**Kick-off: folding pocket knife with a broad, square-ended blade**

Our dealers in southern Italy ask for a one-blade folding knife for the table, the garden and the workbench. Their customers cut food, cord and paper, and carry the knife loose in a trouser pocket. They don't want a lock that has to be released.

**Use**
- Cutting edge: at least 60 mm.
- Closed: no more than 120 x 50 x 16 mm, and 90 g.
- It opens with wet fingers and no fingernail, at 15 N or less, 60 mm from the hinge.
- Open, it takes at least 0.2 N m to start folding. Closing, it draws itself shut over the last 20 degrees.
- Closed, the edge and the point lie wholly inside the handle. Snapping shut must not dull the edge.
- A hard cut puts 100 N on the middle of the edge.
- The point shakes sideways by no more than 0.3 mm in total. A dealer must be able to take up later wear without new parts.
- It meets fruit juice, sweat and a rinse under the tap, and must not rust. It needn't survive a dishwasher.
- The handle should feel warm, and the closed knife should show some ornament, as buyers of traditional knives expect.

**Making**
- 600 a year, in one or two batches.
- We are a small cutlery shop. No tool made for this model alone may cost more than 500 euros. Two cutlers share all the bench work, so pieces should reach them close to size.
- Cost to make: 60 euros at most.

The designer's answer:

## What the hand and the pocket ask

Positions are in mm from the pivot. The handle runs toward -x and its back faces -y.

The hard cut governs the strength. The middle of the edge lies 57 mm from the pivot, so 100 N gives 100 x 0.057 = 5.7 N m, in the direction that opens the blade further. The open stop must take this. Folding is resisted only by whatever holds the blade open, and 0.2 N m is enough there.

The shake limit is the hardest on accuracy: 0.3 mm at a point 90 mm from the pivot.

## Holding the blade without a lock

| Question | Option | Worked at the brief's limits | Result |
|---|---|---|---|
| Holding | Friction at the pivot | 0.2 N m needs 0.2 / (2 x 0.1 x 0.0038) = 260 N of clamping, and the blade never draws itself shut | Rejected |
| | Spring along the back, on a cam | Holds at both ends, and is the open stop too | Chosen |
| Opening | Nail nick | Needs a fingernail | Rejected |
| | Blade standing clear of the handle | About 18 mm to pinch; 44 mm closed height | Chosen |
| Handle sides | Wood alone | The washers would bear on wood, which moves with moisture and so shifts the side play | Rejected |
| | Wood on steel liners | The cut thrusts 600 N on the front pin (see the open stop): 600 / (2 x 1 x 2.5) = 120 MPa in steel | Chosen |
| Side play | Fixed by the pieces | Tolerances add up to 0.05 mm: 2 x 0.05 / 10 x 90 = 0.9 mm at the point | Rejected |
| | Set by a screw | 0.01 mm gives 0.18 mm | Chosen |

The handle is therefore five layers: wood 4.5, liner 1, spring 2.8, liner 1, wood 4.5, or 13.8 mm. Liners of 1.5 mm would add 1,840 x 0.5 x 2 x 0.0079 = 15 g and break the mass limit.

## A curved handle and a 170 degree swing

The point is 90 mm ahead of the pivot and the butt 95 mm behind it. The edge runs 66 mm, from a heel at x = 24. The back is straight at the front, then curves at R150 toward the belly.

The swing follows from that curve. Turned a full 180 degrees, the point would come out through the back near the butt. At 170 degrees it rests 3.5 mm under the belly rim and 6.4 mm from the open butt end of the channel.

## The cam and its two stops

The tang has two faces 6.5 mm from the pivot, joined by a round end of 8 mm radius. The spring lies flush with the back in both end positions and lifts 1.5 mm between them, measured at the pivot.

- **Open:** the spring presses on a corner 4.2 mm behind the pivot. At about 60 N that gives 0.25 N m. The tang's shoulder butts against the spring's end face. Both faces lean 3 degrees, the shoulder slightly over the tip, which turns the thrust toward the centre pin. It passes 9.5 mm from the pivot, so the cut thrusts 5.7 / 0.0095 = 600 N along the spring, or 79 MPa on 3.3 x 2.29 mm.
- **Closed:** the spring presses ahead of the pivot and draws the blade in. A kick on the tang lands 21 mm behind the pivot, on the stiffer part of the arm, and keeps the edge more than 3 mm from the spring.

## A spring that bends on both sides of its pin

Two 2.5 mm pins hold the spring, at x = -50 and -86. The front arm is 5.8 mm deep at its root and 5 mm from x = -24 forward. It is cut curved inward, so that assembly bends it by 0.75 mm at the pivot; play takes about 0.1 mm of that.

A cantilever with a rigid root would give 3 x 200,000 x 28 x 0.65 / 50³ = 87 N. The span between the pins bends too, and the ornament thins the arm, so I expect 50 to 70 N.

The ornament is filework on the spring's back: three pairs of scallops and three of vees, about 1.2 mm in from each edge. The vee roots have a 0.5 mm radius, because half open they are the most stressed places.

## Taking the shake out at the pivot

The blade turns on a barrel with a 4.97 mm journal, between two 0.25 mm bronze washers. Tang and washers together are 2.79 mm thick and the journal is 2.70 mm long, so the upper liner can't reach its shoulder. The upper screw draws that liner on to the washer and sets the play. Its head bears on the liner through a steel sleeve 2.3 mm long, in a recess right through the scale. It has 0.09 mm of travel for later wear.

The lower screw pulls its scale and liner tight on the other shoulder. The lower end of the barrel is pressed into its liner, so that it can't turn.

The spring's arm is 2.70 mm wide, so it has 0.1 mm of clearance on a new knife. Wear that is taken up comes off this.

## Making 600 without dies

Three flat steel pieces would each need a blanking die, which the 500 euro limit rules out. They are laser-cut and milled to size, and both liners are one part.

| Piece | No. | Material | Process and what it asks |
|---|---|---|---|
| Blade | 1 | Stainless 420, 55 HRC | Laser, drill, mill, harden, grind, polish; stock on running faces, edge left thick until hardened |
| Back spring | 1 | Stainless 420, 46 HRC | Laser, drill, mill soft, harden and temper, grind sides, polish; cut in its relaxed shape |
| Liner | 2 | Stainless 304 sheet, 1 mm | Laser, ream, mill rim, tumble; holes cut small |
| Scale | 2, mirrored but for the screw's recess | Rosewood | Rout, shape, drill, sand, oil; flat inner face to hold it by |
| Pin | 2 | Soft stainless 304 wire | Cut and chamfer; peened in place |
| Pivot barrel | 1 | Stainless 303 | Turn, drill, tap |
| Pivot screw, M2.5 | 2 | Stainless 303 | Turn, thread, mill six notches for a key |
| Sleeve, 5.5 x 4.2 x 2.3 | 1 | Stainless 303 | Turn, drill, part off |
| Washer, 5 x 10 x 0.25 | 2 | Phosphor bronze | Bought; no lapping |

## Building it up from the lower scale

1. Stand both pins in the lower scale. They guide every layer.
2. Press the barrel into the lower liner, glue the liner down and tighten the lower screw with thread lock.
3. Add the spring, gauged and paired by size with its blade's tang, and a washer. Hold the arm aside in a fixture and put on the blade, a few degrees short of open, then the second washer.
4. Add the upper liner and glue on the upper scale.
5. Peen the pins into their 3 x 1 mm counterbores.
6. Drop in the sleeve and turn in the upper screw, wet with thread lock, until the point stops shaking. Ease it by up to 8 degrees.
7. Sand pins, back and butt flush with the blade closed, then oil the handle and hone the edge.

## Verdicts, and what I am trading

| Target | Verdict |
|---|---|
| Closed 120 x 50 x 16 mm | Met: 107 x 44 x 13.8 |
| 90 g | Met: about 80 g |
| Edge 60 mm | Met: 66 mm |
| Wet fingers, 15 N | To be tested; estimate 9 N |
| 0.2 N m to fold | To be tested; 50 to 70 N at 4.2 mm gives 0.21 to 0.29 before friction. Scatter in the preload can take the weakest below 0.2, so any pair that presses with less than 0.2 / 0.0042 = 48 N needs more preload |
| Shuts itself over 20 degrees | To be tested; the cam gives about 30 |
| Edge and point inside | Met: the point is 6.4 mm from the open butt end of the channel. A blade 5 mm longer would bring it to 1.6 mm, too near for a loose pocket |
| Closing doesn't dull the edge | To be tested; over 3 mm clear at rest, but the spring gives, so a slammed blade can rap; if that marks the edge, the kick must stand higher |
| 100 N cut | To be tested: the stop's faces are lightly loaded, and the thrust passes 3.6 mm outside the centre pin. Its 600 x 0.0036 = 2.2 N m there stays below the preload's 60 x 0.046 = 2.8 N m, but only just below the 2.3 N m of a 50 N preload; friction at the stop also holds the arm down. Scatter can use up that margin, so the spring's least force must be worked out before release, filework included, and the preload raised if it falls short. Faces square to the back would thrust 580 N at 6.4 mm from the pin, and 580 x 0.0064 = 3.7 N m could lift the arm. Much more lean would hook the shoulder over the spring's tip |
| Shake 0.3 mm | Met as set: 0.18 mm. The upper screw's head bears on steel down to the liner; on wood, moisture could double the shake to 0.36 mm, a miss. Glue alone holds the front of that scale, so the rinse test must show that it stays down |
| Wear taken up | Met for light wear: we send each dealer the screw's key, and the screw has 0.09 mm of travel, but the spring arm's 0.1 mm of clearance shrinks with it |
| Juice, sweat, rinse | To be tested; stainless and bronze throughout, oiled wood |
| Warm handle, ornament | Met: rosewood and filework |
| 600 a year, 500 euros a tool | Not shown: no dies, but each fixture has yet to be priced against the 500 euros, and the bench hours for 600 knives worked out |
| Pieces close to size | Partly met: preload can scatter by about 0.2 mm across a batch unless the tang is fitted by hand. Tangs and springs are gauged and paired by size instead |
| 60 euros | Not costed; shared liners, bought washers and no dies serve it, but quotes for the pieces and the cutlers' time must be added up first |

Other weak spots:
- The two rear vee roots come near the yield stress half open, by estimate, though in compression. That stress must be calculated at the highest preload, and the vees cut shallower if it passes yield.
- The pins must be drilled out to remove the blade.

design.py (build123d, millimetres) builds the pieces and their assembly, and ends with product, the parts list, where each made piece names the folder of its shop programs. Its other words: bodies: what moves as one, the first standing still; joins: how the copies of a body hold; joints: a tree, each at 0 in the pose drawn; holds_by: the pair that keeps a setting, or hand, or load; stops: copies that meet at the end of a range; followers: pushed along until they touch; order: each copy with the way it comes from, and how far; show: about six seconds of the product at work; stands: false if it is held, hung or bolted down; set: formed after fitting; limbs: a latch, tab or flap that bends as part of its piece; yearly: how many are made in a year; spec: the ratings, loads, sizes and flows of such a product; aside: pushed off its place meanwhile; tolerances: datums, sizes and fits that matter, by piece.

FILE: design.py
import math

from build123d import *

# The pivot is the origin of every flat piece. The handle runs toward -x, its back toward -y.

# Layers
scale_t = 4.5
liner_t = 1
spring_t = 2.8
washer_t = 0.25
side_play = 0.01  # as the upper pivot screw sets it on each knife
blade_t = spring_t - 2 * washer_t - side_play
handle_t = 2 * (scale_t + liner_t) + spring_t
mid_z = handle_t / 2

# Handle outline: the back is straight at the front, then curves in to the butt
back_y = -11.5
bend_x, back_r = -24, 150
butt_x = -95
nose_back, nose_belly = (10, back_y), (12, 5.5)
waist, waist_r, waist_angle = (-40, 7.7), 95, 20

# Scales
side_round, butt_round = 4, 1
nose_bevel, nose_bevel_angle = 3, 30
recess_d, recess_depth = 6, 2.2  # the lower screw's head bears on its floor, the upper one's on a sleeve
screw_hole_d, socket_d, socket_depth = 2.7, 4.2, 0.7  # the socket clears the end of the barrel

# Pins
centre_pin_x, rear_pin_x, pin_inset = -50, -86, 5.7
pin_d, pin_hole_d, pin_wood_d = 2.5, 2.53, 2.55  # stock wire, and its holes in the liners and the scales
pin_head_d, pin_head_h = 3, 1  # each head fills a counterbore, deep enough to be dressed flush

# Pivot: the lower screw draws its scale and liner tight against the barrel's shoulder. The upper liner slides on
# its spigot, so the upper screw draws it on to washers and tang: that screw sets the side play, and takes up wear
take_up = 0.1  # the barrel's upper shoulder stands so far clear of its liner
pivot_d, pivot_play = 5, 0.03  # H7 hole in the blade
spigot_d, spigot_l, spigot_press = 4, 1.5, 0.04  # H7 holes in the liners; tight in the lower one, so that it can't turn
head_d, head_h = 5.5, 1.4
notches, notch_w, notch_r, notch_depth = 6, 1.5, 2.15, 0.8  # evenly spaced
thread_d, pitch, screw_l = 2.5, 0.45, 4.4  # M2.5
end_chamfer = 0.3
washer_d, washer_bore = 10, 5.1
journal_l, barrel_l = spring_t - take_up, spring_t + 2 * spigot_l

# Blade, drawn open, its edge toward +y
open_angle, closed_angle = -130, 40
heel, point, crest = (24, 6.6), (90, 0), (78, -20.5)
edge_r, end_r, spine_r, crest_r = 380, 80, 315, 3
bevel_angle, edge_angle = 4, 18  # degrees a side
plunge_r, plunge_step = 3, 0.02  # the bevel is ground a little below the plunge
edge_t = 0.4  # thickness behind the sharpened edge

# Tang: a cam whose open and closed faces lie equally far from the pivot
cam_flat, cam_r, cam_corner_r = 6.5, 8, 1.3
shoulder_x, shoulder_lean, shoulder_r = 6.5, -0.25, 1.4  # the shoulder meets the spring's tip as the open stop, leaning over it
kick_x, kick_r, kick_hollow = -21, 1.5, 0.4  # the closed stop: it lands far back, where the spring is stiff
kick_flank = 80  # degrees

# Back spring: the arm and the span between the pins both bend
preload = 0.75  # at the pivot, with the blade open or closed; the play at pins and pivot takes about 0.1 of it
arm_root_x, arm_root_depth, arm_tip_r = -44, 5.8, 1.6
arm_relief, relief_x = 0.05, -46.5  # off each side, so that the arm moves freely between the liners
boss_depth, boss_top, boss_foot = 8.8, 1.5, 6  # round the centre pin: depth and half widths
rear_boss_depth, tail_y = 8.5, 13.5  # low, to keep clear of the closed edge
span_front_depth, span_rear_depth = 4.5, 2.8
blend_r, foot_r = 3, 8  # on the bosses, and at their feet
spring_hole_ds = 2.6, 2.9  # centre and rear: the span between them lengthens as it bends

# Filework: the first scallop and the first vee of the upper (1) and lower (-1) row
file_count, file_pitch = 3, 15.5
scallop_x, scallop_r, scallop_depth = {1: -36, -1: -38}, 5, 1.2
vee_x, vee_depth, vee_r = {1: -29.5, -1: -28}, 1.5, 0.5


def turned(p, angle, about=(0, 0)):
    """The point p, turned about another."""
    return (Vector(p) - Vector(about)).rotate(Axis.Z, angle) + Vector(about)


def back(x, inside=0):
    """The point at x on the handle's back, or on a line that runs so far inside it."""
    run = max(bend_x - x, 0)
    return Vector(x, back_y + back_r - math.sqrt((back_r - inside) ** 2 - run**2))


def corners(*points):
    """The corners of the current sketch that lie at these points."""
    return [vertices().sort_by_distance(p)[0] for p in points]


pins = [back(centre_pin_x, pin_inset), back(rear_pin_x, pin_inset)]
# Each hole of the spring lies so that the pin bears on its loaded side
spring_holes = [at + (0, side * (d - pin_d) / 2) for at, d, side in zip(pins, spring_hole_ds, (-1, 1))]
arm_root = back(arm_root_x, arm_root_depth / 2)
preload_angle = math.degrees(preload / -arm_root_x)
lift_angle = math.degrees((cam_r - cam_flat) / -arm_root_x)
edge_w = edge_t / 2 / math.tan(math.radians(edge_angle))
bevel_w = edge_w + (blade_t - edge_t) / 2 / math.tan(math.radians(bevel_angle))
edge_centre = RadiusArc(point, heel, -edge_r).arc_center
heel_plane = Plane(heel, x_dir=edge_centre - Vector(heel), y_dir=(0, 0, 1))
cam_corner_x = math.sqrt(cam_r**2 - cam_flat**2)
kick = turned((kick_x, -cam_flat), open_angle - closed_angle)


def relaxed(p):
    """Where a point of the spring's arm lies while nothing presses on it."""
    return turned(p, preload_angle, arm_root)


def back_line():
    with BuildLine() as line:
        RadiusArc(back(butt_x), back(bend_x), -back_r)
        Line(back(bend_x), nose_back)
    return line.wire()


def belly_line():
    with BuildLine() as line:
        TangentArc(waist, nose_belly, tangent=(1, 0))
        hollow = JernArc(waist, (-1, 0), waist_r, -waist_angle)
        PolarLine(hollow @ 1, (hollow @ 1).X - butt_x, 180 - waist_angle, length_mode=LengthMode.HORIZONTAL)
    return line.wire()


def handle_outline():
    with BuildSketch() as outline:
        with BuildLine():
            add([back_line(), belly_line()])
            Line(nose_back, nose_belly)
            Line(back(butt_x), belly_line().vertices().sort_by(Axis.X)[0])
        make_face()
    return outline.sketch


def liner_outline():
    with BuildSketch() as outline:
        add(handle_outline())
        fillet(vertices().group_by(Axis.X)[0], butt_round)
    return outline.sketch


def blade_outline():
    open_corner = (-cam_corner_x, -cam_flat)
    closed_corner = turned((cam_corner_x, -cam_flat), open_angle - closed_angle)
    notch = (shoulder_x - shoulder_lean, -cam_flat)
    with BuildSketch() as outline:
        with BuildLine():
            RadiusArc((shoulder_x, back_y), crest, spine_r)
            RadiusArc(crest, point, end_r)
            RadiusArc(point, heel, -edge_r)
            toe = JernArc(kick, turned((-1, 0), open_angle - closed_angle), kick_r, -kick_flank)
            flank = PolarLine(toe @ 1, heel[1] - (toe @ 1).Y, direction=toe % 1, length_mode=LengthMode.VERTICAL)
            Line(flank @ 1, heel)
            SagittaArc(kick, closed_corner, kick_hollow)
            RadiusArc(closed_corner, open_corner, -cam_r)
            Polyline(open_corner, notch, (shoulder_x, back_y))
        make_face()
        fillet(corners(crest), crest_r)
        fillet(corners(open_corner, closed_corner), cam_corner_r)
        fillet(corners(notch, flank @ 1), shoulder_r)
    return outline.sketch


def spring_outline():
    tip, knee = relaxed((shoulder_x - shoulder_lean, -cam_flat)), relaxed((bend_x, -cam_flat))
    feet = [back(arm_root_x, arm_root_depth), back(centre_pin_x - boss_foot, span_front_depth),
            back(rear_pin_x + boss_foot, span_rear_depth)]
    tops = [back(centre_pin_x + boss_top, boss_depth), back(centre_pin_x - boss_top, boss_depth),
            back(rear_pin_x + boss_top, rear_boss_depth)]
    with BuildSketch() as outline:
        with BuildLine():
            RadiusArc(back(butt_x), back(arm_root_x), -back_r)
            RadiusArc(back(arm_root_x), relaxed(back(bend_x)), -back_r)
            Polyline(relaxed(back(bend_x)), relaxed(back(shoulder_x)), tip, knee, feet[0], *tops[:2], feet[1])
            RadiusArc(feet[1], feet[2], back_r)
            Polyline(feet[2], tops[2], (butt_x, tail_y), back(butt_x))
        make_face()
        fillet(corners(tip), arm_tip_r)
        fillet(corners(back(butt_x)), butt_round)
        fillet(corners(*tops), blend_r)
        fillet(corners(knee, *feet), foot_r)
    return outline.sketch


def file_places(first_x, side):
    """Planes along the upper (1) or lower (-1) edge of the spring's back: y points inward, z out of that face."""
    for n in range(file_count):
        x = first_x[side] + n * file_pitch
        along = relaxed(back(x + 1)) - relaxed(back(x - 1))
        yield Plane(relaxed(back(x)) + (0, 0, side * spring_t / 2), x_dir=along * side, z_dir=(0, 0, side))


def vee_places(side):
    """The sections of the vees in the upper (1) or lower (-1) row: z runs along the root."""
    return [Plane(place * Pos(0, vee_depth) * Rot(-45, 0, 0)) for place in file_places(vee_x, side)]


def plunge_place(side):
    """The section of the upper (1) or lower (-1) plunge at the top of the bevel, which it follows."""
    origin = heel_plane.from_local_coords((bevel_w, side * (blade_t / 2 + plunge_r + plunge_step)))
    return Plane(origin, x_dir=heel_plane.z_dir, z_dir=heel_plane.x_dir + (0, 0, side * math.tan(math.radians(bevel_angle))))


def make_blade():
    with BuildPart() as blade:
        with BuildSketch():
            add(blade_outline())
            Circle(pivot_d / 2, mode=Mode.SUBTRACT)
        extrude(amount=blade_t / 2, both=True)
        # Main bevel and sharpened edge on both sides, from the heel out past the point
        with BuildSketch(heel_plane):
            Polygon((-1, 0), (0, 0), (edge_w, edge_t / 2), (bevel_w, blade_t / 2), (bevel_w, blade_t), (-1, blade_t), align=None)
            mirror(about=Plane.XZ)
        revolve(axis=Axis(edge_centre, (0, 0, -1)), revolution_arc=15, mode=Mode.SUBTRACT)
        # The bevels run out toward the tang in a round plunge
        with BuildSketch(plunge_place(1), plunge_place(-1)):
            Circle(plunge_r)
        extrude(amount=2 * bevel_w, both=True, mode=Mode.SUBTRACT)
    return blade.part


def make_back_spring():
    # In the knife the tang bends the arm outward: flush with the back when open or closed, 1.7 proud
    # of it when half open. It is drawn relaxed, as it is cut, and so reaches into the tang
    with BuildPart() as spring:
        with BuildSketch():
            add(spring_outline())
            for at, d in zip(spring_holes, spring_hole_ds):
                with Locations(at):
                    Circle(d / 2, mode=Mode.SUBTRACT)
        extrude(amount=spring_t / 2, both=True)
        for side in (1, -1):
            with Locations((relief_x, 0, side * spring_t / 2)):
                Box(-butt_x, -4 * back_y, 2 * arm_relief, align=(Align.MIN, Align.CENTER, Align.CENTER), mode=Mode.SUBTRACT)
            with Locations(*file_places(scallop_x, side)), Locations((0, scallop_depth - scallop_r, 0)):
                Cone(0, scallop_r, scallop_r, align=(Align.CENTER, Align.CENTER, Align.MAX), mode=Mode.SUBTRACT)
            with BuildSketch(*vee_places(side)):
                Polygon((0, 0), (-vee_depth, -vee_depth), (vee_depth, -vee_depth), align=None)
                fillet(vertices().sort_by(Axis.Y)[-1], vee_r)
            extrude(amount=2 * vee_depth, both=True, mode=Mode.SUBTRACT)
    return spring.part


def make_liner():
    with BuildPart() as liner:
        with BuildSketch():
            add(liner_outline())
            Circle(spigot_d / 2, mode=Mode.SUBTRACT)
            with Locations(*pins):
                Circle(pin_hole_d / 2, mode=Mode.SUBTRACT)
        extrude(amount=liner_t)
    return liner.part


def scale_wood(sleeved):
    """A scale as it lies on top, with its recess right through if it takes the sleeve."""
    with BuildPart() as wood:
        extrude(handle_outline(), amount=scale_t, dir=(0, 0, 1))
        rim = wood.edges().group_by(Axis.Z)[-1].sort_by(Axis.X)
        fillet(rim[1:-1], side_round)
        butt = wood.faces().sort_by(Axis.X)[0]
        fillet(butt.edges().filter_by(lambda e: e.center().Z > scale_t / 2), butt_round)
        nose = (Vector(nose_belly) - Vector(nose_back)).normalized()
        slope = math.tan(math.radians(nose_bevel_angle))
        split(bisect_by=Plane((*nose_back, scale_t - nose_bevel), z_dir=(nose.Y, -nose.X, slope)), keep=Keep.BOTTOM)
        if sleeved:
            Hole(recess_d / 2)
        else:
            with Locations((0, 0, scale_t)):
                CounterBoreHole(screw_hole_d / 2, recess_d / 2, recess_depth)
            with Locations(Plane.YX):
                Hole(socket_d / 2, socket_depth)
        with Locations(*[at + (0, 0, scale_t) for at in pins]):
            CounterBoreHole(pin_wood_d / 2, pin_head_d / 2, pin_head_h)
    return wood.part


def make_upper_scale():
    return scale_wood(sleeved=True)


def make_lower_scale():
    return mirror(scale_wood(sleeved=False), Plane.XY)


def make_pin():
    # As peened into the counterbores of both scales
    with BuildPart() as pin:
        Cylinder(pin_d / 2, handle_t)
        with Locations(Plane.XY.offset(mid_z), Plane.YX.offset(mid_z)):
            Cylinder(pin_head_d / 2, pin_head_h, align=(Align.CENTER, Align.CENTER, Align.MAX))
    return pin.part


def make_pivot_screw():
    with BuildPart() as screw:
        with BuildSketch():
            Circle(thread_d / 2)
        extrude(amount=-screw_l)
        chamfer(screw.edges().sort_by(Axis.Z)[0], end_chamfer)
        with BuildSketch():
            Circle(head_d / 2)
        extrude(amount=head_h)
        with BuildSketch(Plane.XY.offset(head_h)):
            with PolarLocations(0, notches, 90):
                SlotCenterPoint((head_d / 2, 0), (notch_r, 0), notch_w)
        extrude(amount=-notch_depth, mode=Mode.SUBTRACT)
    return screw.part


def make_pivot_barrel():
    # Carries the blade and both washers on its journal, and takes both screws
    with BuildPart() as barrel:
        with Locations((0, 0, -take_up / 2)):
            Cylinder((pivot_d - pivot_play) / 2, journal_l)
        for side, d in ((1, spigot_d - pivot_play), (-1, spigot_d + spigot_press)):
            with Locations((0, 0, side * barrel_l / 4)):
                Cylinder(d / 2, barrel_l / 2)
        rims = barrel.edges().group_by(Axis.Z)
        chamfer(rims[0] + rims[-1], end_chamfer)
        Hole(thread_d / 2)
    return barrel.part


def make_sleeve():
    # Carries the upper screw's head on the steel liner, clear of the wood and of the barrel's end
    with BuildPart() as sleeve:
        with BuildSketch():
            Circle(head_d / 2)
            Circle(socket_d / 2, mode=Mode.SUBTRACT)
        extrude(amount=scale_t - recess_depth)
    return sleeve.part


def make_washer():
    # Bronze between the stainless tang and liners
    with BuildPart() as washer:
        Cylinder(washer_d / 2, washer_t)
        Hole(washer_bore / 2)
    return washer.part


if __name__ == "__main__":
    liner, pin, washer, screw = make_liner(), make_pin(), make_washer(), make_pivot_screw()
    assembly = Compound(children=[
        Location((0, 0, scale_t)) * make_lower_scale(),  # Lower scale-1
        Location((0, 0, scale_t)) * liner,  # Liner-1
        Location((0, 0, mid_z)) * make_back_spring(),  # Back spring-1
        Location((0, 0, mid_z + spring_t / 2)) * liner,  # Liner-2
        Location((0, 0, handle_t - scale_t)) * make_upper_scale(),  # Upper scale-1
        Location((0, 0, mid_z), (0, 0, -open_angle)) * make_blade(),  # Blade-1
        *[Location((0, 0, mid_z + side * (spring_t - washer_t) / 2)) * washer for side in (-1, 1)],  # Washer
        *[Location(at + (0, 0, mid_z)) * pin for at in pins],  # Pin
        Location((0, 0, mid_z)) * make_pivot_barrel(),  # Pivot barrel-1
        Location((0, 0, handle_t - scale_t)) * make_sleeve(),  # Sleeve-1
        Location((0, 0, recess_depth), (180, 0, 0)) * screw,  # Pivot screw, thread lock-1
        Location((0, 0, handle_t - recess_depth)) * screw,  # Pivot screw, thread lock-2
    ])

product = {
    "name": "Razor-pattern slip-joint pocket knife",
    "yearly": 600,
    "stands": False,  # it is held in the hand
    "pieces": {
        "Blade": {"folder": "blade", "material": "stainless steel 420", "finish": "stainless steel"},
        "Back spring": {"folder": "back_spring", "material": "stainless steel 420", "finish": "stainless steel"},
        "Liner": {"folder": "liner", "material": "stainless steel 304", "finish": "stainless steel"},
        "Upper scale": {"folder": "upper_scale", "material": "rosewood", "finish": "rosewood"},
        "Lower scale": {"folder": "lower_scale", "material": "rosewood", "finish": "rosewood"},
        "Pin": {"folder": "pin", "material": "stainless steel 304", "finish": "stainless steel", "set": True},
        "Pivot barrel": {"folder": "pivot_barrel", "material": "stainless steel 303", "finish": "stainless steel",
                         "threads": [{"male": False, "d": thread_d, "pitch": pitch,
                                      "from": [0, 0, -barrel_l / 2], "to": [0, 0, barrel_l / 2]}]},
        "Pivot screw, thread lock": {"folder": "pivot_screw", "material": "stainless steel 303", "finish": "stainless steel",
                                     "threads": [{"male": True, "d": thread_d, "pitch": pitch,
                                                  "from": [0, 0, -2 * pitch], "to": [0, 0, -screw_l]}]},
        "Sleeve": {"folder": "sleeve", "material": "stainless steel 303", "finish": "stainless steel"},
        "Washer": {"bought": "bronze shim washer 5 x 10 x 0.25 +-0.01", "material": "phosphor bronze", "finish": "bronze", "grams": 0.1},
    },
    "bodies": {"handle": ["Liner-1"], "blade": ["Blade-1"]},
    "joins": [["Lower scale-1", "Liner-1", "glue"], ["Upper scale-1", "Liner-2", "glue"], ["Pivot barrel-1", "Liner-1", "press"],
              *[[f"Pin-{n}", f"{side} scale-1", "stake"] for n in (1, 2) for side in ("Upper", "Lower")]],
    "joints": [{"name": "fold", "type": "hinge", "on": "handle", "moves": "blade", "at": [0, 0, mid_z], "axis": [0, 0, 1],
                "range": [open_angle, closed_angle], "holds_by": ["spring arm", "Blade-1"]}],
    # The spring has no hinge: it bends all along its arm, and between its two pins as well
    "limbs": [{"name": "spring arm", "of": "Back spring-1",
               "box": [[arm_root_x, back_y - 1, -spring_t], [shoulder_x + 1, 0, spring_t]],
               "at": arm_root, "axis": [0, 0, 1], "range": [-preload_angle - lift_angle, 0]}],
    "followers": [{"joint": "spring arm", "between": ["spring arm", "Blade-1"], "toward": 1}],
    "stops": [{"joint": "fold", "at": end, "between": ["Blade-1", "spring arm"]} for end in (open_angle, closed_angle)],
    "order": [
        {"put": ["Lower scale-1"]},
        # Both pins stand in the lower scale, and pilot every layer
        {"put": ["Pin-1", "Pin-2"], "from": [0, 0, -1], "travel": 20},
        {"group": "lower liner", "steps": [{"put": ["Liner-1"]}, {"put": ["Pivot barrel-1"], "from": [0, 0, 1], "travel": 15}]},
        # Liners and scales are roughened and degreased where they are glued
        {"put": ["@lower liner"], "from": [0, 0, 1], "travel": 20},
        {"put": ["Pivot screw, thread lock-1"], "from": [0, 0, -1], "travel": 15},
        {"put": ["Back spring-1"], "from": [0, 0, 1], "travel": 20},
        {"put": ["Washer-1"], "from": [0, 0, 1], "travel": 15},
        # A fixture holds the spring's arm aside. The blade goes on a few degrees short of open, where the arm is bent little
        {"put": ["Blade-1"], "from": [0, 0, 1], "travel": 15, "aside": {"spring arm": [0, cam_flat - cam_r - preload, 0]}},
        {"put": ["Washer-2"], "from": [0, 0, 1], "travel": 15},
        {"put": ["Liner-2"], "from": [0, 0, 1], "travel": 15},
        {"put": ["Upper scale-1"], "from": [0, 0, 1], "travel": 15},
        # The pins are peened. Then the upper screw, wet with thread lock, sets the side play: it is turned in until
        # the point no longer shakes, and eased by up to 8 degrees, so that the blade snaps open and shut
        {"put": ["Sleeve-1"], "from": [0, 0, 1], "travel": 15},
        {"put": ["Pivot screw, thread lock-2"], "from": [0, 0, 1], "travel": 15},
        # With the blade closed, pins, back and butt are sanded flush, buffed and oiled by hand
    ],
    # The journal is always shorter than the polished tang and its washers, so the upper screw has travel left
    "tolerances": {"Pivot barrel": {"datums": [[(pivot_d + spigot_d) / 4, 0, -spring_t / 2]],
                                    "features": [{"at": [(pivot_d + spigot_d) / 4, 0, spring_t / 2 - take_up], "place": 0.02}]},
                   "Blade": {"datums": [[washer_d / 2, 0, -blade_t / 2], [0, pivot_d / 2, 0]],
                             "features": [{"at": [washer_d / 2, 0, blade_t / 2], "place": 0.01}]}},
    "spec": {"size": [None, None, 14], "grams": 80,
             # A hard cut of 100 N at the middle of the edge, which turns the blade against its open stop
             "loads": [{"joint": "fold", "newton_metres": 5.7}]},
    "show": [{"move": {"fold": closed_angle}, "seconds": 1},
             {"move": {"fold": open_angle}, "seconds": 2.5},
             {"move": {"fold": open_angle}, "seconds": 0.5},
             {"move": {"fold": 0}, "seconds": 2}],
}
